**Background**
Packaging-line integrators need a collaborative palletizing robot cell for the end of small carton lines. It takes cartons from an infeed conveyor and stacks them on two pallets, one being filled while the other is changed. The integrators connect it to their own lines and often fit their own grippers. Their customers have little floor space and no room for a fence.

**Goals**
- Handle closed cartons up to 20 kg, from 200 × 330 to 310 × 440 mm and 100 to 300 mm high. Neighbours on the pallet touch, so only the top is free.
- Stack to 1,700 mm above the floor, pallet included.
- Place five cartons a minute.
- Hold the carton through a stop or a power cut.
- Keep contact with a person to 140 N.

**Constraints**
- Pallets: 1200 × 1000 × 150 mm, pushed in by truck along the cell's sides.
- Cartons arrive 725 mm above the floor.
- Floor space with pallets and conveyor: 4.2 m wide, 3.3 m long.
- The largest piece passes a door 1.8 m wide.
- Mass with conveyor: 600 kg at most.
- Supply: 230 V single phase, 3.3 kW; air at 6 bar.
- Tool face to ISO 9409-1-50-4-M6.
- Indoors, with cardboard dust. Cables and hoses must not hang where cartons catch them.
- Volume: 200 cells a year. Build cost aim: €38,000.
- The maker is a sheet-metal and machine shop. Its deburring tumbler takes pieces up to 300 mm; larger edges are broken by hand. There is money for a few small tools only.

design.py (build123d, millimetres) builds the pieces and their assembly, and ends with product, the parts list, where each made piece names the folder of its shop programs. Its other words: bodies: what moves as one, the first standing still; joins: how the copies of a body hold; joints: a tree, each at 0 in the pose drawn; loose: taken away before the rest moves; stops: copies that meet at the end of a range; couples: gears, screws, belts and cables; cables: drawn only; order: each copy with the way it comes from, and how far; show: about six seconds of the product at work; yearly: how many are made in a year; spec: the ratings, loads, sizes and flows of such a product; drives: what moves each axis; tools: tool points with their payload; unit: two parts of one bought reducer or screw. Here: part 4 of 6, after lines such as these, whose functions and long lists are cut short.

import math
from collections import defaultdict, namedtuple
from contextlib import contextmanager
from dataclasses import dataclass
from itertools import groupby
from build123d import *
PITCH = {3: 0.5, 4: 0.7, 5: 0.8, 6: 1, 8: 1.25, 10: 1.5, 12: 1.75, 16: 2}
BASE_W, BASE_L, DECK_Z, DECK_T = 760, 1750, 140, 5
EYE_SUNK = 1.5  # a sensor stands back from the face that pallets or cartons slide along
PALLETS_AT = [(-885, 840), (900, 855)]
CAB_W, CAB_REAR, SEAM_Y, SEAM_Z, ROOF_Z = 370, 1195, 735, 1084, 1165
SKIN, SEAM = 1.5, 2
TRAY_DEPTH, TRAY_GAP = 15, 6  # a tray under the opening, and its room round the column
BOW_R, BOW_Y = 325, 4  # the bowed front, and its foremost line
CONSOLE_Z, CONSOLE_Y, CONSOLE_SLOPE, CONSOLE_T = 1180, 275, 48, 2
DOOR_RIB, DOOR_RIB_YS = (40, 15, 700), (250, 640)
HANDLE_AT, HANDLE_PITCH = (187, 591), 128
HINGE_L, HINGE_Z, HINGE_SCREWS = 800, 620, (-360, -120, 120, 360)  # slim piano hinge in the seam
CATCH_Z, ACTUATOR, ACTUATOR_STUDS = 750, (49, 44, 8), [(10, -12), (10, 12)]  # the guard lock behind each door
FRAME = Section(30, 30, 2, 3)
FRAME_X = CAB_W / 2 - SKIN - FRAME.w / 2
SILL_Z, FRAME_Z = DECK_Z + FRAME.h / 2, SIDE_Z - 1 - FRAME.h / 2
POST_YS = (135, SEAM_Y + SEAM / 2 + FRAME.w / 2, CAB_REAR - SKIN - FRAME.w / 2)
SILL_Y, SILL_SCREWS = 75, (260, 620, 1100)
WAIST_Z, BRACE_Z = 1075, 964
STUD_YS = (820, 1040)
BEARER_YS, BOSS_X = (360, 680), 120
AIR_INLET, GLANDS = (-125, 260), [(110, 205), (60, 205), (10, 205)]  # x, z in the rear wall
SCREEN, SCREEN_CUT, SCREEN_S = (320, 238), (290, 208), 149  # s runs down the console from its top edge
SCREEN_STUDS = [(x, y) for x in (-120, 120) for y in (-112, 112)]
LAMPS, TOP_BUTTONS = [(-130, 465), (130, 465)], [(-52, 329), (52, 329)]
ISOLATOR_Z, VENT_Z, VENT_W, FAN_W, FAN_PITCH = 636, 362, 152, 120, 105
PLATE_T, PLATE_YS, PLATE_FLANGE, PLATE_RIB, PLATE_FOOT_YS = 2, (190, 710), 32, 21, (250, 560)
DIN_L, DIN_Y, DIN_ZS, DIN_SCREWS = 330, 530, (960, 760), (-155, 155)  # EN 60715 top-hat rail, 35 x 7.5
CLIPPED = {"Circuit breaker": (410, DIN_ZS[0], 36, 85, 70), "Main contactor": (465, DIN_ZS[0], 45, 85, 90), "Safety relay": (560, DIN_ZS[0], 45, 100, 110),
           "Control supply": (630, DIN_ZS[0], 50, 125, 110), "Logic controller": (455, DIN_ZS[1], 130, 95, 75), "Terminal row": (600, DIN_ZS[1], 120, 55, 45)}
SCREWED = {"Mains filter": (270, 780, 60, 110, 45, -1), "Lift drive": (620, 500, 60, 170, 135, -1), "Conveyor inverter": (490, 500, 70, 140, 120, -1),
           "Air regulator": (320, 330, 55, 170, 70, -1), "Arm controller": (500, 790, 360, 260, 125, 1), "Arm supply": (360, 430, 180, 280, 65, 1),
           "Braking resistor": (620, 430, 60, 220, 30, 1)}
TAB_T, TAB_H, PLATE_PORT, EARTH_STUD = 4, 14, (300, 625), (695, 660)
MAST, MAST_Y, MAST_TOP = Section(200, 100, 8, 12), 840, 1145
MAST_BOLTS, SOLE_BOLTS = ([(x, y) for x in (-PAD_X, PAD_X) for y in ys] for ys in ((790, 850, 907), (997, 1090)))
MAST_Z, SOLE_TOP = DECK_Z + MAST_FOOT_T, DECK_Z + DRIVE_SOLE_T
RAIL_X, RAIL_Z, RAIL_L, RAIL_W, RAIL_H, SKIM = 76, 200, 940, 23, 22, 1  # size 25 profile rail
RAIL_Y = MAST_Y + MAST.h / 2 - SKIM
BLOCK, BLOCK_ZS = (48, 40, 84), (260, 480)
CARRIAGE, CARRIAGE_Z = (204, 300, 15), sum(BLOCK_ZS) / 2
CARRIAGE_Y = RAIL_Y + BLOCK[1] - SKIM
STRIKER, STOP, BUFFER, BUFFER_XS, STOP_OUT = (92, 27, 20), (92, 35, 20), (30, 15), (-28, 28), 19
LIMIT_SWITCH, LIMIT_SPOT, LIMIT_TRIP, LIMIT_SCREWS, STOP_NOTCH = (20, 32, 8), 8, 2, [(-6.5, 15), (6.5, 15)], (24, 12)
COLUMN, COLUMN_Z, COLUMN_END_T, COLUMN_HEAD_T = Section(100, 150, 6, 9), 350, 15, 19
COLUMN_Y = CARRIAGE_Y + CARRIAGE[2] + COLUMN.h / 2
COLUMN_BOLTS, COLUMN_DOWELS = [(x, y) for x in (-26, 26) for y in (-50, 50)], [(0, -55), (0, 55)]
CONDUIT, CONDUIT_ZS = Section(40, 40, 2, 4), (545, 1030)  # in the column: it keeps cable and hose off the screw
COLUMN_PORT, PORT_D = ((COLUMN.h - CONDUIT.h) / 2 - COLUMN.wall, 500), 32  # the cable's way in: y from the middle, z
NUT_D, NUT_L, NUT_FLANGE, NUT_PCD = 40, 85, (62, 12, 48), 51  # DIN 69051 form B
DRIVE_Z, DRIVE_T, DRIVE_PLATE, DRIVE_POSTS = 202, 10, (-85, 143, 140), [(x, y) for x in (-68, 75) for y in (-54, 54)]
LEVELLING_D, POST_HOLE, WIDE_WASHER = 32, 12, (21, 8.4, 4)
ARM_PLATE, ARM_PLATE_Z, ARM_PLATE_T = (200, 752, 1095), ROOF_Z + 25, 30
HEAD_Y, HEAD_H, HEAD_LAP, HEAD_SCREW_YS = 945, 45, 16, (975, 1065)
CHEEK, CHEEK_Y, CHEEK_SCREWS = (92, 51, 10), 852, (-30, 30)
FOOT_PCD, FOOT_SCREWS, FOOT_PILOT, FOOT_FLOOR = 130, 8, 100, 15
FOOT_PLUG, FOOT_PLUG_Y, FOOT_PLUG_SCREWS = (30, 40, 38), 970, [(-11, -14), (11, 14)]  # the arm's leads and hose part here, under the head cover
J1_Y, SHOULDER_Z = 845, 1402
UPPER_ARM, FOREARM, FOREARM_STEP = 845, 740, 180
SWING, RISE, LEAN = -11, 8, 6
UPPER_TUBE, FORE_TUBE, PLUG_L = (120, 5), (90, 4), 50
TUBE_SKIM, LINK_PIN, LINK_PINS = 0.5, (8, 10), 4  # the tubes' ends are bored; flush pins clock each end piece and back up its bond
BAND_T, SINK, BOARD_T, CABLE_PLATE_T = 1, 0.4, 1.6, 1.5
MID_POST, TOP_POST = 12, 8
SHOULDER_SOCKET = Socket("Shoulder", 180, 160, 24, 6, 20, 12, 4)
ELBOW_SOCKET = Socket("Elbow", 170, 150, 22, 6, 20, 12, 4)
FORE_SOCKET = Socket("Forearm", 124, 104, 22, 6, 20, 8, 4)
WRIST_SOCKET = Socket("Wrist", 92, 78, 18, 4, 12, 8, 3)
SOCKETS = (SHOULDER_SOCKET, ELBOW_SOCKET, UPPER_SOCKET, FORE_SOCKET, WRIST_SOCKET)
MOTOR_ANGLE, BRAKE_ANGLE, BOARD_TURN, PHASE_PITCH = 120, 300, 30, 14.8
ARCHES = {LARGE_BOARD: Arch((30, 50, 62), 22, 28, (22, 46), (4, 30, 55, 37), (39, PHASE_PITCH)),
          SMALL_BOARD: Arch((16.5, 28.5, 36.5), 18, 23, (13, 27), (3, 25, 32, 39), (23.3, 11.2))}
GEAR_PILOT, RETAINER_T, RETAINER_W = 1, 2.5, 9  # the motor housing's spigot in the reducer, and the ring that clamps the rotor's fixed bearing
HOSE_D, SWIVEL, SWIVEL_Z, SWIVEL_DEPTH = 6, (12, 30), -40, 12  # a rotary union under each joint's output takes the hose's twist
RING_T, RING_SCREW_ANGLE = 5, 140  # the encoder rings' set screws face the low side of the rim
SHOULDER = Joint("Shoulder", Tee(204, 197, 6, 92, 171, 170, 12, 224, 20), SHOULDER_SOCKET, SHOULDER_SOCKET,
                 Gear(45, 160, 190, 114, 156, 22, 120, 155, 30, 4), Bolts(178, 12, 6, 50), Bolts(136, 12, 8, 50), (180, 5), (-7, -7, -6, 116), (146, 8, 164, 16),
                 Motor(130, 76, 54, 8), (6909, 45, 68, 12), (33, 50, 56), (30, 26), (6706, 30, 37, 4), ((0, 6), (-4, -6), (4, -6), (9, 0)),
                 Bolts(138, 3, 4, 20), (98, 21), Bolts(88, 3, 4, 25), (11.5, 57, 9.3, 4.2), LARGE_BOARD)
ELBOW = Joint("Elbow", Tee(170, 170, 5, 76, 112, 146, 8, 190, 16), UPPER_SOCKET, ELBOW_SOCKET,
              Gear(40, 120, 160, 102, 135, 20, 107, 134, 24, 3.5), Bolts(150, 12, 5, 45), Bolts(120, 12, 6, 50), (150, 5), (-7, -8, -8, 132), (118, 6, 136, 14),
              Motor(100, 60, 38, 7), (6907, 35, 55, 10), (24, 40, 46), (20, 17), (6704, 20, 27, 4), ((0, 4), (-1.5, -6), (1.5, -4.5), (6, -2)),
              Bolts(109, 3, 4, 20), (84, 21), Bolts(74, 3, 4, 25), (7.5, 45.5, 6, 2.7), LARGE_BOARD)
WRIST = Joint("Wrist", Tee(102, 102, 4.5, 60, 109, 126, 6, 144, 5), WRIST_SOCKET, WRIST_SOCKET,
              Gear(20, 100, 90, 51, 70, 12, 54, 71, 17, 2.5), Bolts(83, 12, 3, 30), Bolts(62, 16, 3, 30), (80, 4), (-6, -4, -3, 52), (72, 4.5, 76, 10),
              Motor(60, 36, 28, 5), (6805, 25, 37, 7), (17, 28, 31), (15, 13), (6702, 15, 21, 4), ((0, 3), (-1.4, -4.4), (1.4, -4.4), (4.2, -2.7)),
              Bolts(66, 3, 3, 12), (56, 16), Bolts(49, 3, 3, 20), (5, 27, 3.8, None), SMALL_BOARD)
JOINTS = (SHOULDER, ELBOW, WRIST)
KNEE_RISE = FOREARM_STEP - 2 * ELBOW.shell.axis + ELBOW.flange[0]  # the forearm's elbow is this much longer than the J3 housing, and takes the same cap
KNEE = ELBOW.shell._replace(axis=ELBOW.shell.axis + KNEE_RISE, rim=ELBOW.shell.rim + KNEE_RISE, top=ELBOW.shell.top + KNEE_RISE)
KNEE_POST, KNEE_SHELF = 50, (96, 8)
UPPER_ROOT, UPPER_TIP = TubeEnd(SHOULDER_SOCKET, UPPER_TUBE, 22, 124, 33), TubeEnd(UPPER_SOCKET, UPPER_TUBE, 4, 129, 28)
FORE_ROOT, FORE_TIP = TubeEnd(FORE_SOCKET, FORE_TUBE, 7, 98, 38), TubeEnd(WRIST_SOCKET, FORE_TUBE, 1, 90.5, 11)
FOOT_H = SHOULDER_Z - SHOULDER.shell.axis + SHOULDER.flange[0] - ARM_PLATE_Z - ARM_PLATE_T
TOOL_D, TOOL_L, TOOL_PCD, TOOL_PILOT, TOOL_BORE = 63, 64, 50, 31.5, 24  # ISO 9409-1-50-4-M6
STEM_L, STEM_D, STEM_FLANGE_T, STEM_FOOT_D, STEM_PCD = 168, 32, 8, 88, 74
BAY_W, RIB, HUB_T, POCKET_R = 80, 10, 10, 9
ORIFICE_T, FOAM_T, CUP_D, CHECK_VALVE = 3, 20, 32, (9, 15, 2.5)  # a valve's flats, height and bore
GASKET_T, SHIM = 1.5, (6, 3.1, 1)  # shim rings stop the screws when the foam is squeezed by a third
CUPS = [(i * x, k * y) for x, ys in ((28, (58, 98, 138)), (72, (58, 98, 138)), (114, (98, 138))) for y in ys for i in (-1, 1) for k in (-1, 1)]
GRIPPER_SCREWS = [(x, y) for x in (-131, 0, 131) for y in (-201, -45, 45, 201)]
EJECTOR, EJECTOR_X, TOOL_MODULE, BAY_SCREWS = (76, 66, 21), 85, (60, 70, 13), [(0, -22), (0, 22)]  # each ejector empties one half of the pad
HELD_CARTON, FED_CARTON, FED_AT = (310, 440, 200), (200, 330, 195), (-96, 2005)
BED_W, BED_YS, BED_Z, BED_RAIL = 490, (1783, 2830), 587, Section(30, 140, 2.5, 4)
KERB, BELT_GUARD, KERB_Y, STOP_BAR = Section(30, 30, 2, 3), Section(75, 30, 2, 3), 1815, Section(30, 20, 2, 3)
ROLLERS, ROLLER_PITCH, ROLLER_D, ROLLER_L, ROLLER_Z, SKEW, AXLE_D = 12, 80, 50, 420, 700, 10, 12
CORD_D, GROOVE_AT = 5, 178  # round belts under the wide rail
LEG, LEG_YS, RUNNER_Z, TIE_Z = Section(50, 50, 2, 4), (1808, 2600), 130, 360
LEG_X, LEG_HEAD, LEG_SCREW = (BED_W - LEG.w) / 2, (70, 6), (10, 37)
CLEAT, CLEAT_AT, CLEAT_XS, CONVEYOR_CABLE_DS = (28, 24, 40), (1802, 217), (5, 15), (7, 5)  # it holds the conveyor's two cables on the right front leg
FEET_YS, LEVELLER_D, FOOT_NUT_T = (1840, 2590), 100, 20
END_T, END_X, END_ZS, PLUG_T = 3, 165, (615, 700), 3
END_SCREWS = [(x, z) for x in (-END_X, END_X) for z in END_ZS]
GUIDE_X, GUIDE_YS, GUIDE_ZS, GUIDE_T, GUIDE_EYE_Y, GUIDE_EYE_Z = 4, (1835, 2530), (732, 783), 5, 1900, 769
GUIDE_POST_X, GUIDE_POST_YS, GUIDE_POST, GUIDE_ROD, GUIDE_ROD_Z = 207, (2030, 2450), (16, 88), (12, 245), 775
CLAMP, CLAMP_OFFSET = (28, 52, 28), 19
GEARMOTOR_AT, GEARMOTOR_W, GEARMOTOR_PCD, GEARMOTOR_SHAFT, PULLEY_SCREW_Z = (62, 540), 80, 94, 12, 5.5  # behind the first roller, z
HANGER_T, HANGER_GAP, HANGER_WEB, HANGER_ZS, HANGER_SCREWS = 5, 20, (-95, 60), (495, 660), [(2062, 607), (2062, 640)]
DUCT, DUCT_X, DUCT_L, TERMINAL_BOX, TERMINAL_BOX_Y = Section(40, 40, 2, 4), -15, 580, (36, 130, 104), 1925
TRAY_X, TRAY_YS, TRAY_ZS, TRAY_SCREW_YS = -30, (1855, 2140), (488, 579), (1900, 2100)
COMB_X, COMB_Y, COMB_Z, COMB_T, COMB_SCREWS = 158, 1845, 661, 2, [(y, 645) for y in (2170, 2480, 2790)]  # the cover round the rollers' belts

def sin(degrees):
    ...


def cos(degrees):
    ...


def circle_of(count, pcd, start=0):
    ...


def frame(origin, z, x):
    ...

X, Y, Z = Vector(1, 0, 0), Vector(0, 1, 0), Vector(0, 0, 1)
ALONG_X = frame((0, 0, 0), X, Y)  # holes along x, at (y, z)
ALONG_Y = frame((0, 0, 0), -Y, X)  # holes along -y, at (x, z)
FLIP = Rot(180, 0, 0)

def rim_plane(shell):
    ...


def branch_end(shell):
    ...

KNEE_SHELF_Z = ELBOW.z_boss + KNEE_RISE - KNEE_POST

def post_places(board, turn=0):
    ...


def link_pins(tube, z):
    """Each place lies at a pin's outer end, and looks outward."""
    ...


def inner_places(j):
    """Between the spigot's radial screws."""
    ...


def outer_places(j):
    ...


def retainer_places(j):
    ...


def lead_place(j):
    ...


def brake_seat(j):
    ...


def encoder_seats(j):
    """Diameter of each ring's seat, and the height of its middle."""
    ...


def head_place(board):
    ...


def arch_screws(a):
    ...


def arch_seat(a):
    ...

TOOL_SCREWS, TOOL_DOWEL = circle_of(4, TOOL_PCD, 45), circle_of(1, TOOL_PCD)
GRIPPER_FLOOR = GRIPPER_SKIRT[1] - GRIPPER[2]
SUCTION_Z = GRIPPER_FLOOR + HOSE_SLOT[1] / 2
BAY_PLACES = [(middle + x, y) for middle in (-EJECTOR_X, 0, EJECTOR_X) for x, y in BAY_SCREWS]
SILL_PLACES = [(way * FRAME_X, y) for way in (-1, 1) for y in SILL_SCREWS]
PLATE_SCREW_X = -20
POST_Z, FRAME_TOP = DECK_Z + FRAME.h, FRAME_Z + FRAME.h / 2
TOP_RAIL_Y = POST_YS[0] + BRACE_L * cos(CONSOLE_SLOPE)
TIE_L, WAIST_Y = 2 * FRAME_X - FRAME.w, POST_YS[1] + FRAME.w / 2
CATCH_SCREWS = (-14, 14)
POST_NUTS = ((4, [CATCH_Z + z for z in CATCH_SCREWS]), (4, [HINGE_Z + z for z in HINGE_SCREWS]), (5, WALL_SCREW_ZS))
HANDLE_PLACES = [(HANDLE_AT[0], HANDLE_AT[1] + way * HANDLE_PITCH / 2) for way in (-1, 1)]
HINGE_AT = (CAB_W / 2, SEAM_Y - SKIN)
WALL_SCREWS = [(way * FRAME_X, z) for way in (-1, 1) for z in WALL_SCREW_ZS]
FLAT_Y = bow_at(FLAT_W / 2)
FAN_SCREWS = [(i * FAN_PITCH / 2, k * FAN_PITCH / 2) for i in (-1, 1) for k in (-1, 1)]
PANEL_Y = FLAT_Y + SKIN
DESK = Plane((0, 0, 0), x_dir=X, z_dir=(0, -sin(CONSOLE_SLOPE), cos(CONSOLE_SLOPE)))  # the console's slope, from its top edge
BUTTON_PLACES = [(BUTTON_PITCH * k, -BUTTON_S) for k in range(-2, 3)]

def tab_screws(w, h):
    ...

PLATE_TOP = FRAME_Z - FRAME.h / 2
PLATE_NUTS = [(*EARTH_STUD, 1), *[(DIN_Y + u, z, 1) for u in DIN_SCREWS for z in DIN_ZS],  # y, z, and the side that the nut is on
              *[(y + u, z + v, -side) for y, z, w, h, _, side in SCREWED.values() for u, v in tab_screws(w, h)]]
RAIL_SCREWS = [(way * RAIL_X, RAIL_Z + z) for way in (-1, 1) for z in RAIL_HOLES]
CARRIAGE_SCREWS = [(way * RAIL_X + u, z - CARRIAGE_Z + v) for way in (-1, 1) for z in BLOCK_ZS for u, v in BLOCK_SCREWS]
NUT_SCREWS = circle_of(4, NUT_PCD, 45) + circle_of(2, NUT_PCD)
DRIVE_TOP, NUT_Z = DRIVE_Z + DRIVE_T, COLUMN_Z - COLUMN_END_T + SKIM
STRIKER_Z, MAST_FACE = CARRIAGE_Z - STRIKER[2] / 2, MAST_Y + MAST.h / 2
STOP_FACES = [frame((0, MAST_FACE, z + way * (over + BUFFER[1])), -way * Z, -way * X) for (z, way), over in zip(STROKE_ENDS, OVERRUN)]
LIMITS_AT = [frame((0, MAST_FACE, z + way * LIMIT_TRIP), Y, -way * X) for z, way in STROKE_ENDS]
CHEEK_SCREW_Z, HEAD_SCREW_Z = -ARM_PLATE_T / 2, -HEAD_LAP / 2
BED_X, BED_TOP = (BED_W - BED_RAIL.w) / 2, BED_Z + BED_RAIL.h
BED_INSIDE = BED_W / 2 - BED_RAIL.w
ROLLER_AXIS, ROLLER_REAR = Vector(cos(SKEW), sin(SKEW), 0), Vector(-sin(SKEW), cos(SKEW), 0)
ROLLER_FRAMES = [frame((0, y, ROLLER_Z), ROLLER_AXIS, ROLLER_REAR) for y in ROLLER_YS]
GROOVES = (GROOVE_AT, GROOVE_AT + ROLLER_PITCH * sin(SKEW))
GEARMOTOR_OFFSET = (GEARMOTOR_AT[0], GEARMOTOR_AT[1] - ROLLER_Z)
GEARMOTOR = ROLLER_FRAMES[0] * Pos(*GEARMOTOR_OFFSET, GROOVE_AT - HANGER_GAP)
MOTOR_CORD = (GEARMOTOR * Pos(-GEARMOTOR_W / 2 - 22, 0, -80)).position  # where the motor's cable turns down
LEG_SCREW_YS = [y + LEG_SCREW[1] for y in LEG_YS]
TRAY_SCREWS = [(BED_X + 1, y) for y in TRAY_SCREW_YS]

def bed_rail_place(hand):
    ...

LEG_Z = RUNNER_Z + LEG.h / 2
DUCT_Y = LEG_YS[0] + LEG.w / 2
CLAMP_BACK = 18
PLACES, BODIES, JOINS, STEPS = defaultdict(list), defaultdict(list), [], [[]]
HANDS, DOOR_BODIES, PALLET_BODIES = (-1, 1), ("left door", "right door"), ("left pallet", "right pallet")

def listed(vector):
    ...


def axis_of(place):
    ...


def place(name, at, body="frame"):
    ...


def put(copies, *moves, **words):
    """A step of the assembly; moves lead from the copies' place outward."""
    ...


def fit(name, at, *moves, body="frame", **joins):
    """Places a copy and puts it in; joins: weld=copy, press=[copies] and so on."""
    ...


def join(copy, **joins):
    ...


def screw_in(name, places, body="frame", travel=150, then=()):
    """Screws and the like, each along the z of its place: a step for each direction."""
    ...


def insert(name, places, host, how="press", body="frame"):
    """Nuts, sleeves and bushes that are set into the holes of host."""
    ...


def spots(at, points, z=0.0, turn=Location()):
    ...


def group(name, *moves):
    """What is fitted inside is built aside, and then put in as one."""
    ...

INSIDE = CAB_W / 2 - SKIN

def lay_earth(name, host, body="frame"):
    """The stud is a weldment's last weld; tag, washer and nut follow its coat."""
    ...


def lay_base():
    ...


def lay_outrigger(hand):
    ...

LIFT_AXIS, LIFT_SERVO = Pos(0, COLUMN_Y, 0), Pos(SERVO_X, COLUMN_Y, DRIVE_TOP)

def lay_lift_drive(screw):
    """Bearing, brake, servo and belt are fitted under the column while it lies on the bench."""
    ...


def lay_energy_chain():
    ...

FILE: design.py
def lay_lift():
    with group("mast", Z * 100):
        foot = fit("Mast foot", Pos(0, 0, DECK_Z))
        mast = fit("Mast", Pos(0, MAST_Y, MAST_Z), Z * 50, weld=foot)
        for face in STOP_FACES:
            fit("Lift stop", face * Pos(0, 0, -STOP[2]), Y * 300, weld=mast)
        for face in STOP_FACES:
            screw_in("Buffer", spots(face, [(x, STOP_OUT) for x in BUFFER_XS]), travel=25, then=[Y * 300])
        for at in LIMITS_AT:
            fit("Limit switch", at, at.y_axis.direction * -10, Y * 300)
            screw_in("Cap screw M3x12", spots(at, LIMIT_SCREWS, LIMIT_SWITCH[2] - 3), travel=300)
        for hand in HANDS:
            put([place("Guide rail", Pos(hand * RAIL_X, RAIL_Y, RAIL_Z))], Y * 300)
        screw_in("Cap screw M6x20", [frame((x, RAIL_Y + RAIL_H - 9, z), Y, X) for x, z in RAIL_SCREWS], travel=300)
        for z in BLOCK_ZS:
            put([place("Guide block", Pos(hand * RAIL_X, RAIL_Y, z), "column") for hand in HANDS], Z * 1000)
    screw_in("Cap screw M12x50", spots(Location(), MAST_BOLTS, MAST_Z), travel=1100)
    fit("Drive sole", Pos(0, 0, DECK_Z), Z * 1100)
    screw_in("Cap screw M12x35", spots(Location(), SOLE_BOLTS, SOLE_TOP), travel=1100)
    with group("column", Y * 900):
        column = fit("Column", LIFT_AXIS * Pos(0, 0, COLUMN_Z), body="column")
        fit("Conduit", LIFT_AXIS * Pos(0, COLUMN_PORT[0], CONDUIT_ZS[0]), Z * 600, body="column", weld=column)
        fit("Column end", LIFT_AXIS * Pos(0, 0, COLUMN_Z - COLUMN_END_T), -Z * 50, body="column", weld=column)
        head = fit("Column head", LIFT_AXIS * Pos(0, 0, ARM_PLATE_Z - COLUMN_HEAD_T), Z * 50, body="column", weld=column)
        carriage = fit("Carriage", frame((0, CARRIAGE_Y, CARRIAGE_Z), Y, -X), -Y * 50, body="column", weld=column)
        fit("Striker", Pos(0, CARRIAGE_Y, STRIKER_Z), -Y * 50, body="column", weld=carriage)
        insert("Dowel 10x24", spots(LIFT_AXIS, COLUMN_DOWELS, ARM_PLATE_Z - 12), head, body="column")
        insert("Large bush", [frame((-COLUMN.w / 2, COLUMN_Y + COLUMN_PORT[0], COLUMN_PORT[1]), -X, Y)], column, body="column")
        screw = place("Ball screw", LIFT_AXIS, "lift screw")
        put([screw, place("Ball nut", LIFT_AXIS, "column")], -Z * 900)
        screw_in("Cap screw M6x25", spots(LIFT_AXIS, NUT_SCREWS, NUT_Z - NUT_FLANGE[1], FLIP), "column")
        lay_lift_drive(screw)
    for hand in HANDS:
        screw_in("Cap screw M6x20", [frame((x, CARRIAGE_Y + CARRIAGE[2], CARRIAGE_Z + z), Y, X) for x, z in CARRIAGE_SCREWS if x * hand > 0], "column", 22, [hand * X * 300])
    for x, y in DRIVE_POSTS:
        fit("Levelling element", LIFT_AXIS * Pos(x, y, SOLE_TOP), Y * 900 if y > 0 else X * math.copysign(900, x))
    screw_in("Wide washer", spots(LIFT_AXIS, DRIVE_POSTS, DRIVE_TOP), travel=1100)
    screw_in("Cap screw M8x75", spots(LIFT_AXIS, DRIVE_POSTS, DRIVE_TOP + WIDE_WASHER[2]), travel=1100)
    lay_energy_chain()


def on_plate(y, z, side=-1):
    return frame((side * PLATE_T / 2, y, z), side * X, side * Y)


def lay_switchgear():
    with group("mounting plate", Z * 100):
        plate = fit("Mounting plate", frame((PLATE_T / 2, 0, 0), -X, -Y))
        insert("Clinch nut", [on_plate(*at) for at in PLATE_NUTS] + [Pos(PLATE_SCREW_X, y, PLATE_TOP - PLATE_T) * FLIP for y in BEARER_YS], plate)
        insert("Large bush", [on_plate(*PLATE_PORT)], plate)
        rails = {z: fit("Top-hat rail", on_plate(DIN_Y, z), -X * 100) for z in DIN_ZS}
        screw_in("Cap screw M4x6", [on_plate(DIN_Y + u, z) * Pos(0, 0, 1) for u in DIN_SCREWS for z in DIN_ZS])
        fit("Earth tag", on_plate(*EARTH_STUD), -X * 100)
        fit("Toothed washer", on_plate(*EARTH_STUD) * Pos(0, 0, 1), -X * 100)
        screw_in("Cap screw M4x6", [on_plate(*EARTH_STUD) * Pos(0, 0, 1.5)])
        for name, (y, z, w, *_) in CLIPPED.items():
            for k in range(2 if name == "Main contactor" else 1):
                fit(name, on_plate(y + k * (w + 2), z), -X * 200, snap=rails[z])
        for name, (y, z, w, h, _, side) in SCREWED.items():
            fit(name, on_plate(y, z, side), side * X * 200)
            screw_in("Cap screw M4x8", spots(on_plate(y, z, side), tab_screws(w, h), TAB_T), travel=200)
    screw_in("Cap screw M8x16", [Pos(PLATE_SCREW_X, y, DECK_Z + PLATE_T) for y in PLATE_FOOT_YS], travel=20, then=[-X * 900])


def panel_mount(name, at, t, nut="Panel nut", then=()):
    fit(name, at, axis_of(at) * 100)
    screw_in(nut, [at * Pos(0, 0, -t) * FLIP], travel=65, then=then)


def side_plane(hand):
    return frame((hand * (CAB_W - SKIN) / 2 - SKIN / 2, 0, 0), X, Y)


def lay_cabinet():
    slope = Vector(0, cos(CONSOLE_SLOPE), sin(CONSOLE_SLOPE))
    with group("cabinet", Z * 1200):
        sides = []
        for hand in HANDS:
            x = hand * FRAME_X
            with group("cabinet side", *([X * 100] if sides else [])):
                sill = fit("Sill", frame((x, SILL_Y, SILL_Z), Y, hand * X))
                insert("Sill sleeve", [Pos(x, y, POST_Z) for y in SILL_SCREWS], sill, "weld")
                posts = []
                for name, y, way, (m, zs) in zip(("Front post", "Middle post", "Rear post"), POST_YS, (Y, -Y, Y), POST_NUTS):
                    posts.append(fit(name, frame((x, y, POST_Z), Z, way), Z * 1100, weld=sill))
                    insert(f"Rivet nut M{m}", [frame(Vector(x, y, z) + way * FRAME.w / 2, way, X) for z in zs], posts[-1], "crimp")
                front, middle, rear = posts
                brace = fit("Frame brace", frame((x, POST_YS[0], BRACE_Z), slope, slope.cross(X)), X * 50, weld=front)
                rail = fit("Top rail", frame((x, TOP_RAIL_Y, FRAME_Z), Y, -Z), X * 50, weld=[brace, middle])
                waist = fit("Waist rail", frame((x, WAIST_Y, WAIST_Z), Y, hand * X), X * 50, weld=[middle, rear])
                sheet = fit("Side frame", side_plane(hand), hand * X * 50, weld=[front, rail])
            if not sides:
                ties = [fit("Frame tie", frame((-TIE_L / 2, y, z), X, Y), X * 50, weld=to) for y, z, to in zip(POST_YS, (SILL_Z, FRAME_Z, FRAME_Z), (sill, middle, rear))]
                ties += [fit("Console bearer", frame((-TIE_L / 2, y, FRAME_Z), X, Y), X * 50, weld=rail) for y in BEARER_YS]
            sides.append((waist, sheet, middle))
        for tie, to in zip(ties, (sill, middle, rear, rail, rail)):
            join(tie, weld=to)
        waists, sheets, middles = zip(*sides)
        with group("roof", Z * 150):
            roof = fit("Roof", Pos(0, 0, ROOF_Z) * FLIP)
            tray = fit("Roof tray", Pos(0, 0, ROOF_Z - TRAY_DEPTH - SKIN), -Z * 150, weld=roof)
        join(roof, weld=waists)
        with group("cabinet front", -Y * 200):
            bow = fit("Front bow", Pos(0, BOW_Y + BOW_R, 0))
            fit("Front panel", frame((0, FLAT_Y, 0), Y, -X), Y * 100, weld=bow)
        join(bow, weld=sheets)
        lay_earth("frame", middles[0])
        panel_mount("Isolator", frame((0, FLAT_Y, ISOLATOR_Z), -Y, X), SKIN)
        fit("Vent grille", frame((0, FLAT_Y, VENT_Z), -Y, X), -Y * 50)
        fit("Fan", frame((0, PANEL_Y, VENT_Z), Y, X), Y * 100)
        screw_in("Cap screw M4x30", spots(frame((0, PANEL_Y, VENT_Z), Y, X), FAN_SCREWS, 24))
        for hand in HANDS:
            studs = [frame((hand * INSIDE, y, z), -hand * X, Y) for y in STUD_YS for z in (SILL_Z, WAIST_Z)]
            with group("side panel", hand * X * 100):
                panel = fit("Side panel", side_plane(hand))
                for stud in screw_in("Weld stud", studs):
                    join(panel, weld=stud)
                lay_earth(f"side panel {hand}", panel)
            screw_in("Nut M5", [at * Pos(0, 0, FRAME.w) for at in studs], travel=20, then=[Y * 500])
            catch = frame((hand * FRAME_X, POST_YS[0] + FRAME.w / 2, CATCH_Z), Y, -hand * X)
            fit("Door catch", catch, hand * X * 100)
            screw_in("Cap screw M4x20", spots(catch, [(0, z) for z in CATCH_SCREWS], 12), travel=30, then=[hand * X * 100])
    for hand in HANDS:
        screw_in("Cap screw M8x45", [Pos(x, y, POST_Z) for x, y in SILL_PLACES if x * hand > 0 and y < SEAM_Y], travel=50, then=[hand * X * 900])
        screw_in("Cap screw M8x45", [Pos(x, y, POST_Z) for x, y in SILL_PLACES if x * hand > 0 and y > SEAM_Y], travel=50, then=[-hand * X * 30, Y * 700])
    screw_in("Cap screw M4x6", [Pos(PLATE_SCREW_X, y, PLATE_TOP + FRAME.wall) for y in BEARER_YS])
    fit("Column seal", Pos(0, 0, ROOF_Z - TRAY_DEPTH), Z * 100, glue=tray)
    with group("rear wall", Y * 700):
        lay_earth("rear wall", fit("Rear wall", frame((0, CAB_REAR, 0), -Y, X)))
        for name, (x, z) in (("Air inlet", AIR_INLET), *(("Cable gland", at) for at in GLANDS)):
            panel_mount(name, frame((x, CAB_REAR, z), Y, X), SKIN, "Gland nut")
    screw_in("Button screw M5x12", [frame((x, CAB_REAR, z), Y, X) for x, z in WALL_SCREWS], travel=700)


TOP = Pos(0, CONSOLE_Y, CONSOLE_Z)
DEVICES = [(name, TOP * DESK.location * Pos(*p)) for name, p in zip(("Key switch", "Push button", "Push button", "Push button", "Stop button"), BUTTON_PLACES)]
DEVICES += [(name, Pos(*p, CONSOLE_Z)) for name, places in (("Pallet button", TOP_BUTTONS), ("Lamp base", LAMPS)) for p in places]
SCREEN_AT = TOP * DESK.location * Pos(0, -SCREEN_S)


def lay_console():
    bosses = [Pos(hand * BOSS_X, y, FRAME_TOP) for hand in HANDS for y in BEARER_YS]
    with group("console", Z * 400):
        console = fit("Console", TOP)
        for at in bosses:
            fit("Weld boss", at, -Z * 300, weld=console)
        lay_earth("console", console)
        fit("Touch screen", SCREEN_AT, axis_of(SCREEN_AT) * 200)
        screw_in("Nut M4", spots(SCREEN_AT, SCREEN_STUDS, -CONSOLE_T, FLIP), travel=30, then=[-Z * 400])
        for name, at in DEVICES:
            put([place(name, at), *([place("Lamp dome", at)] if name == "Lamp base" else [])], axis_of(at) * 200)
            screw_in("Panel nut", [at * Pos(0, 0, -CONSOLE_T) * FLIP], travel=50, then=[-Z * 400])
    for at in bosses:
        screw_in("Cap screw M5x16", [at * Pos(0, 0, -FRAME.wall) * FLIP], travel=120, then=[X * math.copysign(900, at.position.X)])


def lay_door(hand, body):
    hinge, inside = frame((hand * HINGE_AT[0], HINGE_AT[1], HINGE_Z), -hand * Z, -hand * X), hand * INSIDE
    leaf = place("Hinge door leaf", hinge, body)
    put([place("Hinge post leaf", hinge), leaf], -Y * 10, hand * X * 900)
    screw_in("Button screw M4x10", spots(hinge * ALONG_Y, [(HINGE_AT[0] - FRAME_X, z) for z in HINGE_SCREWS], -SKIN), travel=40, then=[hand * X * 900])
    with group("door", hand * X * 900):
        door = fit("Door", side_plane(hand), body=body)
        for y in DOOR_RIB_YS:
            fit("Door rib", frame((inside, y, HINGE_Z), -hand * X, Y), -hand * X * 50, body=body, weld=door)
        actuator = frame((inside, POST_YS[0] + FRAME.w / 2 + 1 + ACTUATOR[0] / 2, CATCH_Z), -hand * X, Y)
        insert("Door stud", spots(actuator, ACTUATOR_STUDS), door, "weld", body)
        lay_earth(f"door {hand}", door, body)
        fit("Door actuator", actuator, -hand * X * 50, body=body)
        screw_in("Nut M4", spots(actuator, ACTUATOR_STUDS, ACTUATOR[2]), body, 40)
        fit("Door handle", frame((hand * CAB_W / 2, *HANDLE_AT), hand * X, hand * Y), hand * X * 50, body=body)
        screw_in("Button screw M5x12", [frame((inside, *p), -hand * X, Y) for p in HANDLE_PLACES], body)
    join(leaf, weld=door)  # the hinge is spot welded to the door before its coat, and screwed to the post with the door open


# ---- The arm as it stands. AHEAD lies in its plane, ASIDE along the axes of J2 to J4.
AHEAD = Vector(cos(SWING), sin(SWING), 0)
ASIDE = Z.cross(AHEAD)
UPPER_WAY, FORE_WAY = AHEAD * cos(RISE) + Z * sin(RISE), AHEAD * sin(LEAN) - Z * cos(LEAN)
PLATE_AT = Pos(0, J1_Y, ARM_PLATE_Z + ARM_PLATE_T)
FOOT_AT = frame(PLATE_AT.position + Z * FOOT_H, Z, Y)


def shell_at(shell, centre, way, branch):
    return frame(centre - way * shell.axis, way, branch)


def coupled(j, shell):
    """From a joint's centre to that of the housing whose branch takes its output."""
    return j.shell.axis - j.flange[0] + shell.reach


SHOULDER_AT = Vector(0, J1_Y, SHOULDER_Z) + ASIDE * coupled(SHOULDER, SHOULDER.shell)
ELBOW_AT = SHOULDER_AT + UPPER_WAY * UPPER_ARM
WRIST_AT = ELBOW_AT - ASIDE * FOREARM_STEP + FORE_WAY * FOREARM
WRIST_STEP = coupled(WRIST, WRIST.shell)
HOUSINGS = [shell_at(SHOULDER.shell, Vector(0, J1_Y, SHOULDER_Z), Z, ASIDE), shell_at(SHOULDER.shell, SHOULDER_AT, ASIDE, UPPER_WAY), shell_at(ELBOW.shell, ELBOW_AT, ASIDE, -UPPER_WAY),
            shell_at(WRIST.shell, WRIST_AT, -ASIDE, -FORE_WAY), shell_at(WRIST.shell, WRIST_AT + ASIDE * WRIST_STEP, -AHEAD, -ASIDE),
            shell_at(WRIST.shell, WRIST_AT + (ASIDE + AHEAD) * WRIST_STEP, Z, -AHEAD)]
SIZES = (SHOULDER, SHOULDER, ELBOW, WRIST, WRIST, WRIST)
BRANCHES = [at * branch_end(j.shell) for j, at in zip(SIZES, HOUSINGS)]
KNEE_AT = shell_at(KNEE, ELBOW_AT - ASIDE * FOREARM_STEP, -ASIDE, FORE_WAY)
TOOL_AT = frame(HOUSINGS[5].position + Z * WRIST.flange[0], Z, X)
GRIPPER_AT = TOOL_AT * Pos(0, 0, -TOOL_L - STEM_L)
PAD_Z = GRIPPER_FLOOR - SHIM[2] - ORIFICE_T - FOAM_T
# Rated and peak torques are the lesser of what the motor gives and the gear bears: sizes 45, 40 and 20 bear 819, 586 and 64 N m on average, and 1147, 802 and 107 at
# starts and stops. With the pad downward, as it stacks, the rated load asks 48 N m of J4 and none of J5.
Drive = namedtuple("Drive", "name j at socket body driven rated peak speed limit pose")
DRIVES = [Drive(*row) for row in zip(("base", "shoulder", "elbow", "wrist 1", "wrist 2", "wrist 3"), SIZES, HOUSINGS,
                                     (FOOT_AT, BRANCHES[0], KNEE_AT * FLIP, BRANCHES[4], BRANCHES[5], TOOL_AT),
                                     ("turret", "upper arm", "upper arm", "forearm", "first wrist", "second wrist"),
                                     ("column", "turret", "forearm", "first wrist", "second wrist", "tool"),
                                     (815, 815, 350, 64, 64, 64), (1140, 1140, 600, 107, 107, 107), (120, 120, 120, 225, 225, 225), (360, 360, 160, 360, 360, 360),
                                     (SWING, -RISE, 90 + RISE - LEAN, 0, 0, 0))]
GEARING, SOCKET_OWNERS = {}, {}


def lay_drive(d):
    """A joint's housing with all that is in it, built from the motor outward."""
    j, at, body, rotor, up = d.j, d.at, d.body, f"{d.name} rotor", axis_of(d.at)
    out, far = d.socket * Pos(0, 0, -j.flange[0]), up * (j.shell.top + 40)

    def part(name, *moves, at=at, body=body, **joins):
        return fit(f"{j.name} {name}", at, *moves, body=body, **joins)

    def encoder(name, on):
        (seat, z), turn = encoder_seats(j)[name], at * Rot(0, 0, RING_SCREW_ANGLE)
        with group("encoder", far):
            part(name, at=turn, body=on)
            screw_in("Set screw M3x4", [turn * ALONG_X * Pos(0, z, seat / 2 + 4)], on, 30)

    def bearing(name, z, way, inner, outer):
        rings = [place(f"{j.name} {name} {ring}", at * Pos(0, 0, z), on) for ring, on in (("inner", inner), ("outer", outer))]
        put(rings, way)
        return rings

    housing = part("housing")
    with group("drive", -far):
        can = part("motor housing")
        stator = part("stator", far, glue=can)
        fixed = bearing("bearing", j.z_seat, -far, rotor, body)
        part("retainer", -far, at=at * Pos(0, 0, j.z_seat - RETAINER_T))
        screw_in("Sunk screw M3x10", spots(at, retainer_places(j), j.z_seat - RETAINER_T, FLIP), body)
        with group("rotor", far):
            shaft = part("rotor shaft", body=rotor)
            magnets = part("rotor", far, body=rotor, glue=shaft)
            floating = bearing("bearing", j.z_shield, far, rotor, body)
            steady = bearing("tube bearing", j.z_tail - j.tube_bearing[3], far, d.driven, rotor)
        for ring in (fixed[0], floating[0], steady[1]):
            join(ring, press=shaft)
        part("wave spring", far)
        part("lead sleeve", far, at=at * Pos(*lead_place(j)[0]), press=part("end shield", far))
        screw_in(f"Cap screw M{j.shield.m}x{j.shield.length}", spots(at, circle_of(3, j.shield.pcd), j.z_brake), body)
        # Both ends of the shaft are still bare: its tail stands on the press's anvil for the wave generator, and that for the brake's hub, so no ball carries the force.
        # To change a reducer the board comes off again, and the puller bears on the shaft's nose.
        gear = [place(f"{j.name} {name}", where, on) for name, where, on in (("wave generator", at, rotor), ("flexspline", at, body), ("circular spline", out, d.driven),
                                                                             ("roller inner ring", out, d.driven), ("roller outer ring", at, body))]
        put(gear, -far)
        join(gear[0], press=shaft)
        disc = place(f"{j.name} brake disc", at, rotor)
        put([place(f"{j.name} brake", at, body), disc], far)
        join(disc, press=shaft)
        screw_in(f"Cap screw M{j.brake_bolts.m}x{j.brake_bolts.length}", spots(at, circle_of(3, j.brake_bolts.pcd, 90), brake_seat(j)), body)
        encoder("motor encoder", rotor)
        arch, under = ARCHES[j.board], at * Rot(0, 0, BOARD_TURN) * Pos(0, 0, j.z_brake)
        bridge = fit(f"{j.board.name} heat bridge", under, far, body=body)
        screw_in(f"Cap screw M{arch.screw[0]}x{arch.screw[1]}", spots(under, arch_screws(arch), arch_seat(arch)), body)
        fit(f"{j.board.name} thermal pad", under * Pos(0, 0, arch.high), far, body=body, glue=bridge)
        screw_in(f"Standoff M3x{j.z_board - j.z_brake:g}", spots(at, post_places(j.board), j.z_brake), body)
        with group("board", far):
            board = fit(f"{j.board.name} drive board", at * Rot(0, 0, BOARD_TURN) * Pos(0, 0, j.z_board), body=body)
            for z, way in ((j.z_board - 2, -far), (j.z_board + BOARD_T, far)):
                fit(f"{j.board.name} read head", at * Rot(0, 0, BOARD_TURN) * Pos(*head_place(j.board), z), way, body=body, solder=board)
        screw_in(f"Standoff M3x{MID_POST}", spots(at, post_places(j.board), j.z_board + BOARD_T), body)
    screw_in(f"Cap screw M{j.outer.m}x{j.outer.length}", spots(at, outer_places(j), j.z_ring + 2, FLIP), body)
    part("lip seal", -far, press=housing)
    part("tube seal", -far, body=rotor, press=gear[0])
    with group("output", -far):
        flange = part("output flange", at=out, body=d.driven)
        tube = part("cable tube", far, at=out, body=d.driven, glue=flange)
    screw_in(f"Cap screw M{j.inner.m}x{j.inner.length}", spots(out, inner_places(j), j.flange[1], FLIP), d.driven)
    encoder("output encoder", d.driven)
    insert(f"{j.name} tube bush", [out * Pos(0, 0, j.flange[2]) * FLIP, out * Pos(0, 0, j.z_mouth)], tube, body=d.driven)
    fit("Hose swivel", at * Pos(*j.loom[0], SWIVEL_Z), -far, body=d.driven)
    fit(f"{j.board.name} cable plate", at * Pos(0, 0, j.z_plate), far, body=body)
    screw_in(f"Standoff M3x{TOP_POST}", spots(at, post_places(j.board), j.z_plate + CABLE_PLATE_T), body)
    lay_dowel(j.branch, at * branch_end(j.shell), body, housing)
    lay_cap(j, at, body, housing)
    GEARING[d.name] = stator, magnets, gear


def lay_cap(j, at, body, housing):
    fit(f"{j.name} gasket", at * rim_plane(j.shell).location, axis_of(at) * 100, body=body, glue=housing)
    fit(f"{j.name} cap", at, axis_of(at) * 100, body=body)
    screw_in("Sealing screw", spots(at, post_places(j.board), j.z_boss + 3), body, 60)


def lay_dowel(s, at, body, owner):
    SOCKET_OWNERS[tuple(listed(at.position))] = owner
    fit(f"Dowel {s.dowel}x{2 * s.dowel + 4}", at * Pos(*s.dowel_at[0], -2 * s.dowel), axis_of(at) * 60, body=body, press=owner)


def close_socket(s, at, body):
    screw_in(f"Sunk screw M{s.screw}x{s.length}", [at * p for p in s.screws], body, 40)
    band = place(f"{s.name} band", at, body)
    put([band], in_place="wound")
    join(band, glue=SOCKET_OWNERS[tuple(listed(at.position))])


def lay_link(name, root, tip, ends, body):
    way = axis_of(root)
    with group(name, way * 60):
        tube = fit(f"{name} tube", root * Pos(0, 0, ends[0].length), body=body)
        for piece, at, end in zip(("root", "tip"), (root, tip), ends):
            plug = fit(f"{name} {piece}", at, axis_of(at) * -100, body=body, glue=tube)
            insert("Link pin", [at * p * Pos(0, 0, -LINK_PIN[1]) for p in link_pins(end.tube, end.length + PLUG_L / 2)], [tube, plug], body=body)
    close_socket(ends[0].socket, root, body)


HALVES = (Location(), Rot(0, 0, 180))


def lay_gripper():
    head, plate = TOOL_AT * Pos(0, 0, -TOOL_L) * FLIP, GRIPPER_AT * Pos(0, 0, PAD_Z + FOAM_T)
    with group("gripper", -Z * 60):
        body = fit("Gripper body", GRIPPER_AT, body="tool")
        with group("stem", Z * 50):
            tube = fit("Stem tube", GRIPPER_AT, body="tool")
            insert("Stem bush", [GRIPPER_AT * Pos(0, 0, -3) * FLIP], tube, body="tool")
            fit("Tool plug", head * Pos(0, 0, -3), Z * 50, body="tool", glue=tube)
        screw_in("Cap screw M5x16", spots(GRIPPER_AT, circle_of(6, STEM_PCD), STEM_FLANGE_T), "tool", 250)
        for turn in HALVES:
            fit("Hose seal", GRIPPER_AT * turn * Pos(EJECTOR_X, BAY_W / 2 + RIB, SUCTION_Z) * ALONG_Y, -Z * 50, body="tool", glue=body)
        fit("Gripper gasket", plate * Pos(0, 0, ORIFICE_T), -Z * 50, body="tool")
        screw_in("Shim ring", spots(plate, GRIPPER_SCREWS, ORIFICE_T + SHIM[2], FLIP), "tool", 50)
        with group("orifice plate", -Z * 60):
            orifices = fit("Orifice plate", plate, body="tool")
            screw_in("Check valve", spots(plate, CUPS, ORIFICE_T), "tool", 50)
            fit("Tool module", plate * Pos(0, 0, ORIFICE_T), Z * 50, body="tool")
            for turn in HALVES:
                fit("Ejector", plate * turn * Pos(EJECTOR_X, 0, ORIFICE_T), Z * 50, body="tool")
            screw_in("Sunk screw M3x10", spots(plate, BAY_PLACES, 0, FLIP), "tool")
        screw_in("Sunk screw M3x10", spots(plate, GRIPPER_SCREWS, 0, FLIP), "tool")
        fit("Foam pad", GRIPPER_AT * Pos(0, 0, PAD_Z), -Z * 50, body="tool", glue=orifices)
    for at in spots(head, TOOL_SCREWS, STEM_FLANGE_T):
        screw_in("Cap screw M6x20", [at], "tool", 90, [(at.position - (head * Pos(0, 0, STEM_FLANGE_T)).position) * 12])


def lay_arm():
    with group("arm plate", Z * 50):
        plate = fit("Arm plate", PLATE_AT, body="column")
        insert("Dowel 8x20", spots(PLATE_AT, circle_of(2, FOOT_PCD), -10), plate, body="column")
        fit("Safety pad", Pos(0, 0, ARM_PLATE_Z), -Z * 50, body="column", glue=plate)
    screw_in("Cap screw M12x50", spots(PLATE_AT * Pos(0, COLUMN_Y - J1_Y), COLUMN_BOLTS), "column")
    plug = PLATE_AT * Pos(0, FOOT_PLUG_Y - J1_Y)
    fit("Foot plug", plug, Z * 50, body="column")
    screw_in("Cap screw M4x50", spots(plug, FOOT_PLUG_SCREWS, FOOT_PLUG[2]), "column")
    lay_dowel(SHOULDER_SOCKET, FOOT_AT, "column", fit("Arm foot", FOOT_AT, Z * 50, body="column"))
    screw_in("Cap screw M10x35", spots(FOOT_AT, circle_of(FOOT_SCREWS, FOOT_PCD, 180 / FOOT_SCREWS), FOOT_FLOOR - FOOT_H), "column")
    for d in DRIVES[:2]:
        with group(d.name, axis_of(d.socket) * 60):
            lay_drive(d)
        close_socket(d.j.output, d.socket, d.driven)
    lay_link("Upper arm", BRANCHES[1], BRANCHES[2], (UPPER_ROOT, UPPER_TIP), "upper arm")
    for d in DRIVES[2:]:
        with group(d.name, d.at.x_axis.direction * -60):
            lay_drive(d)
        close_socket(d.j.branch, d.at * branch_end(d.j.shell), d.body)
        if d.j is ELBOW:
            with group("forearm elbow", axis_of(KNEE_AT) * 60):
                knee = fit("Forearm elbow", KNEE_AT, body="forearm")
                lay_dowel(ELBOW_SOCKET, d.socket, "forearm", knee)
                lay_dowel(FORE_SOCKET, KNEE_AT * branch_end(KNEE), "forearm", knee)
                screw_in(f"Standoff M3x{KNEE_POST}", spots(KNEE_AT, post_places(ELBOW.board), KNEE_SHELF_Z), "forearm")
                lay_cap(ELBOW, KNEE_AT * Pos(0, 0, KNEE_RISE), "forearm", knee)
            close_socket(ELBOW_SOCKET, d.socket, "forearm")
            lay_link("Forearm", KNEE_AT * branch_end(KNEE), BRANCHES[3], (FORE_ROOT, FORE_TIP), "forearm")
    with group("tool flange", -Z * 60):
        flange = fit("Tool flange", TOOL_AT, body="tool")
        lay_dowel(WRIST_SOCKET, TOOL_AT, "tool", flange)
        fit("Dowel 6x14", TOOL_AT * Pos(*TOOL_DOWEL[0], -TOOL_L - 6), -Z * 50, body="tool", press=flange)
        fit("Tool socket", TOOL_AT * Pos(0, 0, 6 - TOOL_L), -Z * 50, body="tool", glue=flange)
    close_socket(WRIST_SOCKET, TOOL_AT, "tool")
    lay_gripper()
    fit("Head cover", Pos(0, HEAD_Y, PLATE_AT.position.Z + HEAD_H) * FLIP, Y * 900, body="column")
    for hand in HANDS:
        side = frame((hand * ARM_PLATE[0] / 2, 0, PLATE_AT.position.Z), hand * X, hand * Y)
        screw_in("Button screw M4x10", spots(side, [(hand * y, HEAD_SCREW_Z) for y in HEAD_SCREW_YS], SKIN), "column")
        cheek = side * Pos(hand * CHEEK_Y, CHEEK_SCREW_Z)
        fit("Cheek", cheek, hand * X * 150, body="column")
        screw_in("Sunk screw M6x20", spots(cheek, [(x, 0) for x in CHEEK_SCREWS], CHEEK[2]), "column")


BOX_AT = Pos(DUCT_X, TERMINAL_BOX_Y, TIE_Z + DUCT.h / 2)

def lay_bed_side(hand):
    rail = fit("Left bed rail" if hand < 0 else "Right bed rail", bed_rail_place(hand))
    insert("Rivet nut M6", [Pos(hand * BED_X, y, BED_Z) * FLIP for y in LEG_SCREW_YS], rail, "crimp")
    if hand > 0:
        insert("Rivet nut M5", spots(Location(), TRAY_SCREWS, BED_Z, FLIP), rail, "crimp")
        for m, points in ((6, HANGER_SCREWS), (5, COMB_SCREWS)):
            insert(f"Rivet nut M{m}", [frame((BED_INSIDE, *p), -X, Y) for p in points], rail, "crimp")
    name, section = ("Kerb", KERB) if hand < 0 else ("Belt guard", BELT_GUARD)
    top = fit(name, frame((hand * (BED_W - section.w) / 2, KERB_Y, BED_TOP + section.h / 2), Y, X), Z * 50, weld=rail)
    for z in END_ZS:
        fit("Bed lug", frame((hand * BED_INSIDE, BED_YS[0], z), Y, -hand * X), -Y * 50, weld=rail)
    if hand < 0:
        insert("Small tube plug", [frame(((KERB.w - BED_W) / 2, y, BED_TOP + KERB.h / 2), way * Y, X) for y, way in zip((KERB_Y, BED_YS[1]), HANDS)], top)
    return top


def lay_conveyor():
    with group("conveyor stand"):
        runner_at = [frame((hand * LEG_X, BED_YS[0], RUNNER_Z), Y, -X) for hand in HANDS]
        runners = [fit("Conveyor runner", runner_at[0])]
        ties = {(y, RUNNER_Z): fit("Conveyor tie", frame((LEG.w - BED_W / 2, y, RUNNER_Z), X, Y), X * 50, weld=runners) for y in LEG_YS}
        runners.append(fit("Conveyor runner", runner_at[1], X * 50, weld=list(ties.values())))
        pairs = {}
        for y in LEG_YS:
            legs = pairs[y] = [fit("Conveyor leg", Pos(hand * LEG_X, y, LEG_Z), Z * 500, weld=runner) for hand, runner in zip(HANDS, runners)]
            ties[y, TIE_Z] = fit("Conveyor tie", frame((LEG.w - BED_W / 2, y, TIE_Z), X, Y), Z * 300, weld=legs)
            for hand, leg in zip(HANDS, legs):
                fit("Leg head", frame((hand * LEG_X, y, BED_Z - LEG_HEAD[1] * (hand > 0)), hand * Z, hand * X), Z * 50, weld=leg)
        spine = fit("Conveyor spine", frame((DUCT_X, DUCT_Y, TIE_Z), Y, -X), Z * 300, weld=ties[LEG_YS[0], TIE_Z])
        feet, under = [(hand * LEG_X, y) for hand in HANDS for y in FEET_YS], RUNNER_Z - LEG.h / 2 - FOOT_NUT_T
        for x, y in feet:
            fit("Foot plate", Pos(x, y, under), -Z * 150, weld=runners[x > 0])
        for hand, runner in zip(HANDS, runners):
            insert("Large tube plug", [frame((hand * LEG_X, y + way * LEG.w / 2, RUNNER_Z), way * Y, X) for y, way in zip(LEG_YS, HANDS)], runner)
        fit("Cable cleat", Pos(LEG_X - LEG.w / 2, *CLEAT_AT), -X * 50, glue=pairs[LEG_YS[0]][1])
        lay_earth("conveyor", spine)
        insert("Rivet nut M4", spots(BOX_AT, tab_screws(*TERMINAL_BOX[:2])), spine, "crimp")
        for x, y in feet:
            with group("levelling foot", -Z * 150):
                fit("Levelling foot", Pos(x, y, 0))
                fit("Nut M16", Pos(x, y, under) * FLIP, Z * 100)
    with group("conveyor bed", Z * 200):
        with group("left side"):
            lay_bed_side(-1)
        for k, at in enumerate(ROLLER_FRAMES):
            put([place("Roller axle", at), place("Roller", at, f"roller {k + 1}")], ROLLER_AXIS * 100)
        for at in ROLLER_FRAMES[:-1]:
            put([place("Roller belt", at * Pos(0, 0, GROOVES[1]))], in_place="wound")  # endless: each is stretched over the rollers' free ends
        with group("right side", ROLLER_AXIS * 400):
            guard = lay_bed_side(1)
            for y in GUIDE_POST_YS:
                fit("Guide post", Pos(GUIDE_POST_X, y, BED_TOP + BELT_GUARD.h), Z * 50, weld=guard)
        fit("Belt cover", Pos(0, 0, COMB_Z), -ROLLER_AXIS * 2, -Z * 200)
        screw_in("Button screw M5x12", [frame((BED_INSIDE - COMB_T, *p), -X, Y) for p in COMB_SCREWS], travel=300)
        with group("conveyor drive", -Z * 200):
            fit("Motor hanger", GEARMOTOR)
            put([place("Gear motor", GEARMOTOR * FLIP), place("Gear motor shaft", GEARMOTOR * FLIP, "conveyor motor")], -ROLLER_AXIS * 100)
            screw_in("Cap screw M5x16", spots(GEARMOTOR, circle_of(4, GEARMOTOR_PCD, 45), HANGER_T), travel=100)
            pulley = GEARMOTOR * Pos(0, 0, HANGER_GAP) * FLIP
            fit("Drive pulley", pulley, ROLLER_AXIS * 60, body="conveyor motor")
            screw_in("Set screw M4x8", [pulley * frame((0, GEARMOTOR_SHAFT / 2 + 8, PULLEY_SCREW_Z), Y, X)], "conveyor motor", 60)
        screw_in("Cap screw M6x20", [frame((BED_INSIDE - HANGER_T, *p), -X, Y) for p in HANGER_SCREWS], travel=300)
        put([place("Drive belt", ROLLER_FRAMES[0] * Pos(0, 0, GROOVE_AT) * Rot(0, 0, math.degrees(math.atan2(*GEARMOTOR_OFFSET[::-1]))))], in_place="wound")  # threaded, then butt welded
    for hand in HANDS:
        screw_in("Cap screw M6x20", [Pos(hand * BED_X, y, BED_Z - LEG_HEAD[1]) * FLIP for y in LEG_SCREW_YS], travel=30, then=[hand * X * 200])
    cover = fit("Drive cover", Pos(0, 0, TRAY_ZS[0]), -Z * 100, X * 600)
    insert("Small bush", [Pos(MOTOR_CORD.X, MOTOR_CORD.Y, TRAY_ZS[0]) * FLIP], cover)
    screw_in("Button screw M5x12", spots(Location(), TRAY_SCREWS, BED_Z - SKIN, FLIP), travel=100, then=[X * 100])
    fit("Terminal box", BOX_AT, -X * 400)
    screw_in("Cap screw M4x12", spots(BOX_AT, tab_screws(*TERMINAL_BOX[:2]), TAB_T), travel=30, then=[-X * 400])
    with group("end stop", -Y * 100):
        plate = fit("End stop", frame((0, BED_YS[0] - END_T, 0), Y, -X))
        ends = [frame((hand * (BED_W / 2 - PLUG_T), BED_YS[0] - END_T - STOP_BAR.r + STOP_BAR.w / 2, BED_TOP + STOP_BAR.h / 2), hand * X, Y) for hand in HANDS]
        insert("Flat tube plug", ends, fit("Stop bar", ends[0] * FLIP, Z * 50, weld=plate))
    screw_in("Button screw M6x10", [frame((x, BED_YS[0] - END_T, z), -Y, X) for x, z in END_SCREWS])
    clamps = [Pos(GUIDE_POST_X, y, GUIDE_ROD_Z) for y in GUIDE_POST_YS]
    with group("side guide", Z * 150):
        guide = fit("Side guide", frame((GUIDE_X, 0, 0), X, Y))
        for at in clamps:
            fit("Guide rod", frame((GUIDE_X + GUIDE_T, at.position.Y - CLAMP_OFFSET, GUIDE_ROD_Z), X, Y), X * 100, weld=guide)
        screw_in("Carton sensor", [frame((GUIDE_X + EYE_SUNK, GUIDE_EYE_Y, GUIDE_EYE_Z), -X, Y)])
        screw_in("Switch nut", [frame((GUIDE_X + GUIDE_T, GUIDE_EYE_Y, GUIDE_EYE_Z), X, Y)])
        for at in clamps:
            fit("Cross clamp", at, X * 100)
            screw_in("Clamp lever", [at * Pos(0, -CLAMP_OFFSET, GUIDE_ROD[0] / 2) * Rot(0, 0, 180)])
    screw_in("Set screw M6x10", [at * frame((0, CLAMP_BACK, 0), Y, X) for at in clamps], travel=30)


lay_base()
lay_lift()
lay_switchgear()
lay_cabinet()
lay_console()
for side, door_body in zip(HANDS, DOOR_BODIES):
    lay_door(side, door_body)
    lay_outrigger(side)
lay_arm()
with group("conveyor", Y * 100):
    lay_conveyor()
for pallet_body, pallet_at in zip(PALLET_BODIES, PALLETS_AT):
    fit("Pallet", Pos(*pallet_at, 0), -Y * 1600, body=pallet_body)
fit("Fed carton", Pos(*FED_AT, ROLLER_Z + ROLLER_D / 2), Z * 300, body="carton")
fit("Held carton", GRIPPER_AT * Pos(0, 0, PAD_Z - HELD_CARTON[2]), X * 1000, body="tool")


# ================================================================ Pieces

ARM_GREY, CAP_GREY, BASE_GREY, WHITE, BLACK, BED_GREY = "#d6d7d9 paint", "#8d9094 plastic", "#4a4b4e paint", "#e9e9eb paint", "#2c2d30 paint", "#cfd0d2 paint"
STEEL, STRONG, SHEET, ALLOY = "mild steel S235", "structural steel S355", "steel DC01", "aluminium 6061-T6"
PIECES = {}


def made(material, finish, *names, **words):
    PIECES.update({name: {"folder": name.lower().replace(" ", "_"), "material": material, "finish": finish, **words} for name in names})


def bought(text, finish, grams, *threads, **words):
    """grams: the mass of each piece of the unit, by name."""
    PIECES.update({name: {"bought": text, "finish": finish, "grams": g, **({"threads": list(threads)} if threads else {}), **words} for name, g in grams.items()})


def thread(d, z0, z1, at=(0, 0), male=False, pitch=None, place=Location()):
    return {"male": male, "d": d, "pitch": pitch or PITCH[d], "from": listed((place * Pos(*at, z0)).position), "to": listed((place * Pos(*at, z1)).position)}


def each(sizes, *names):
    return [f"{size.name} {name}" for size in sizes for name in names]


made(STEEL, BASE_GREY, "Base front tube", "Base side tube", "Base cross tube", "Wing tube", "Wing spine", "Wing wall", "Wing end", "Wing pad", "Mast pad", "Deck", "Wing deck", "Bracket block",
     "Floor bracket", "Outrigger", "Outrigger sleeve", "Outrigger cap", "Outrigger leg", "Outrigger sole", "Mast", "Mast foot", "Lift stop")
made(STEEL, BED_GREY, "Column", "Conduit", "Column end", "Column head", "Carriage", "Striker", "Conveyor runner", "Conveyor tie", "Conveyor spine", "Conveyor leg", "Leg head", "Foot plate", "Left bed rail",
     "Right bed rail", "Kerb", "Belt guard", "Bed lug", "End stop", "Stop bar")
made(STEEL, WHITE, "Sill", "Sill sleeve", "Front post", "Middle post", "Rear post", "Frame brace", "Top rail", "Waist rail", "Frame tie", "Console bearer")
made(SHEET, WHITE, "Side frame", "Roof", "Roof tray", "Front bow", "Front panel", "Side panel", "Rear wall", "Door", "Door rib", "Head cover")
made(SHEET, BLACK, "Console")
made(SHEET, BED_GREY, "Drive cover", "Belt cover")
made(STEEL, "zinc steel", "Drive plate", "Drive sole", "Sensor plate", "Brake post", "Mast angle", "Column angle", "Motor hanger", *each(JOINTS, "retainer"))
made(STRONG, "zinc steel", "Side guide", "Guide rod")
made(STRONG, BED_GREY, "Guide post")
made("galvanised steel DX51D", "zinc steel", "Mounting plate")
made("aluminium A356", ARM_GREY, *each(JOINTS, "housing"), "Forearm elbow")
made(ALLOY, ARM_GREY, "Arm plate", "Cheek", "Arm foot", "Upper arm root", "Upper arm tube", "Upper arm tip", "Forearm root", "Forearm tube", "Forearm tip")
made(ALLOY, "aluminium", *each(JOINTS, "output flange", "motor housing", "end shield"), "Large heat bridge", "Small heat bridge", "Tool flange", "Stem tube", "Gripper body")
made("aluminium 5052-H32", "aluminium", "Large cable plate", "Small cable plate", "Orifice plate")
made("stainless steel 304", "steel", *each(JOINTS, "cable tube"))
made("alloy steel 42CrMo4", "steel", *each(JOINTS, "rotor shaft"))
made("ABS", CAP_GREY, *each(JOINTS, "cap"))
made("ABS", "#c4c6c9 plastic", *each(SOCKETS, "band"), flexible=True)
made("foam", "black rubber", *each(JOINTS, "gasket"), "Gripper gasket", "Column seal")  # closed-cell EPDM
made("rubber NBR", "black rubber", "Hose seal")
made("foam", "#8a8c90 plastic", "Foam pad")
made("FR4", "green plastic", "Large drive board", "Small drive board")

# Screws and standoffs in the arm, the gripper, the lift and the conveyor's drive go in with medium thread locker; those of the reducers are of class 12.9.
STANDARDS = {"Cap screw": "ISO4762", "Sunk screw": "ISO10642", "Button screw": "ISO7380", "Set screw": "ISO4026", "Nut": "ISO4032", "Lock nut": "ISO7040", "Washer": "ISO7089",
             "Dowel": "ISO2338"}
for piece in PLACES:
    kind, _, size = piece.rpartition(" ")
    if kind in STANDARDS:
        PIECES[piece] = {"bought": f"{STANDARDS[kind]} {size}"}
    elif kind == "Standoff":
        high = int(size[3:])
        bought(f"hexagon spacer {size}, male and female", "zinc steel", {piece: round(0.2 * high, 1)}, thread(3, 0, -5, male=True), thread(3, high, high - 6.5))

PIECES["Link pin"] = {"bought": f"ISO2338 {LINK_PIN[0]}x{LINK_PIN[1]}", "finish": ARM_GREY}
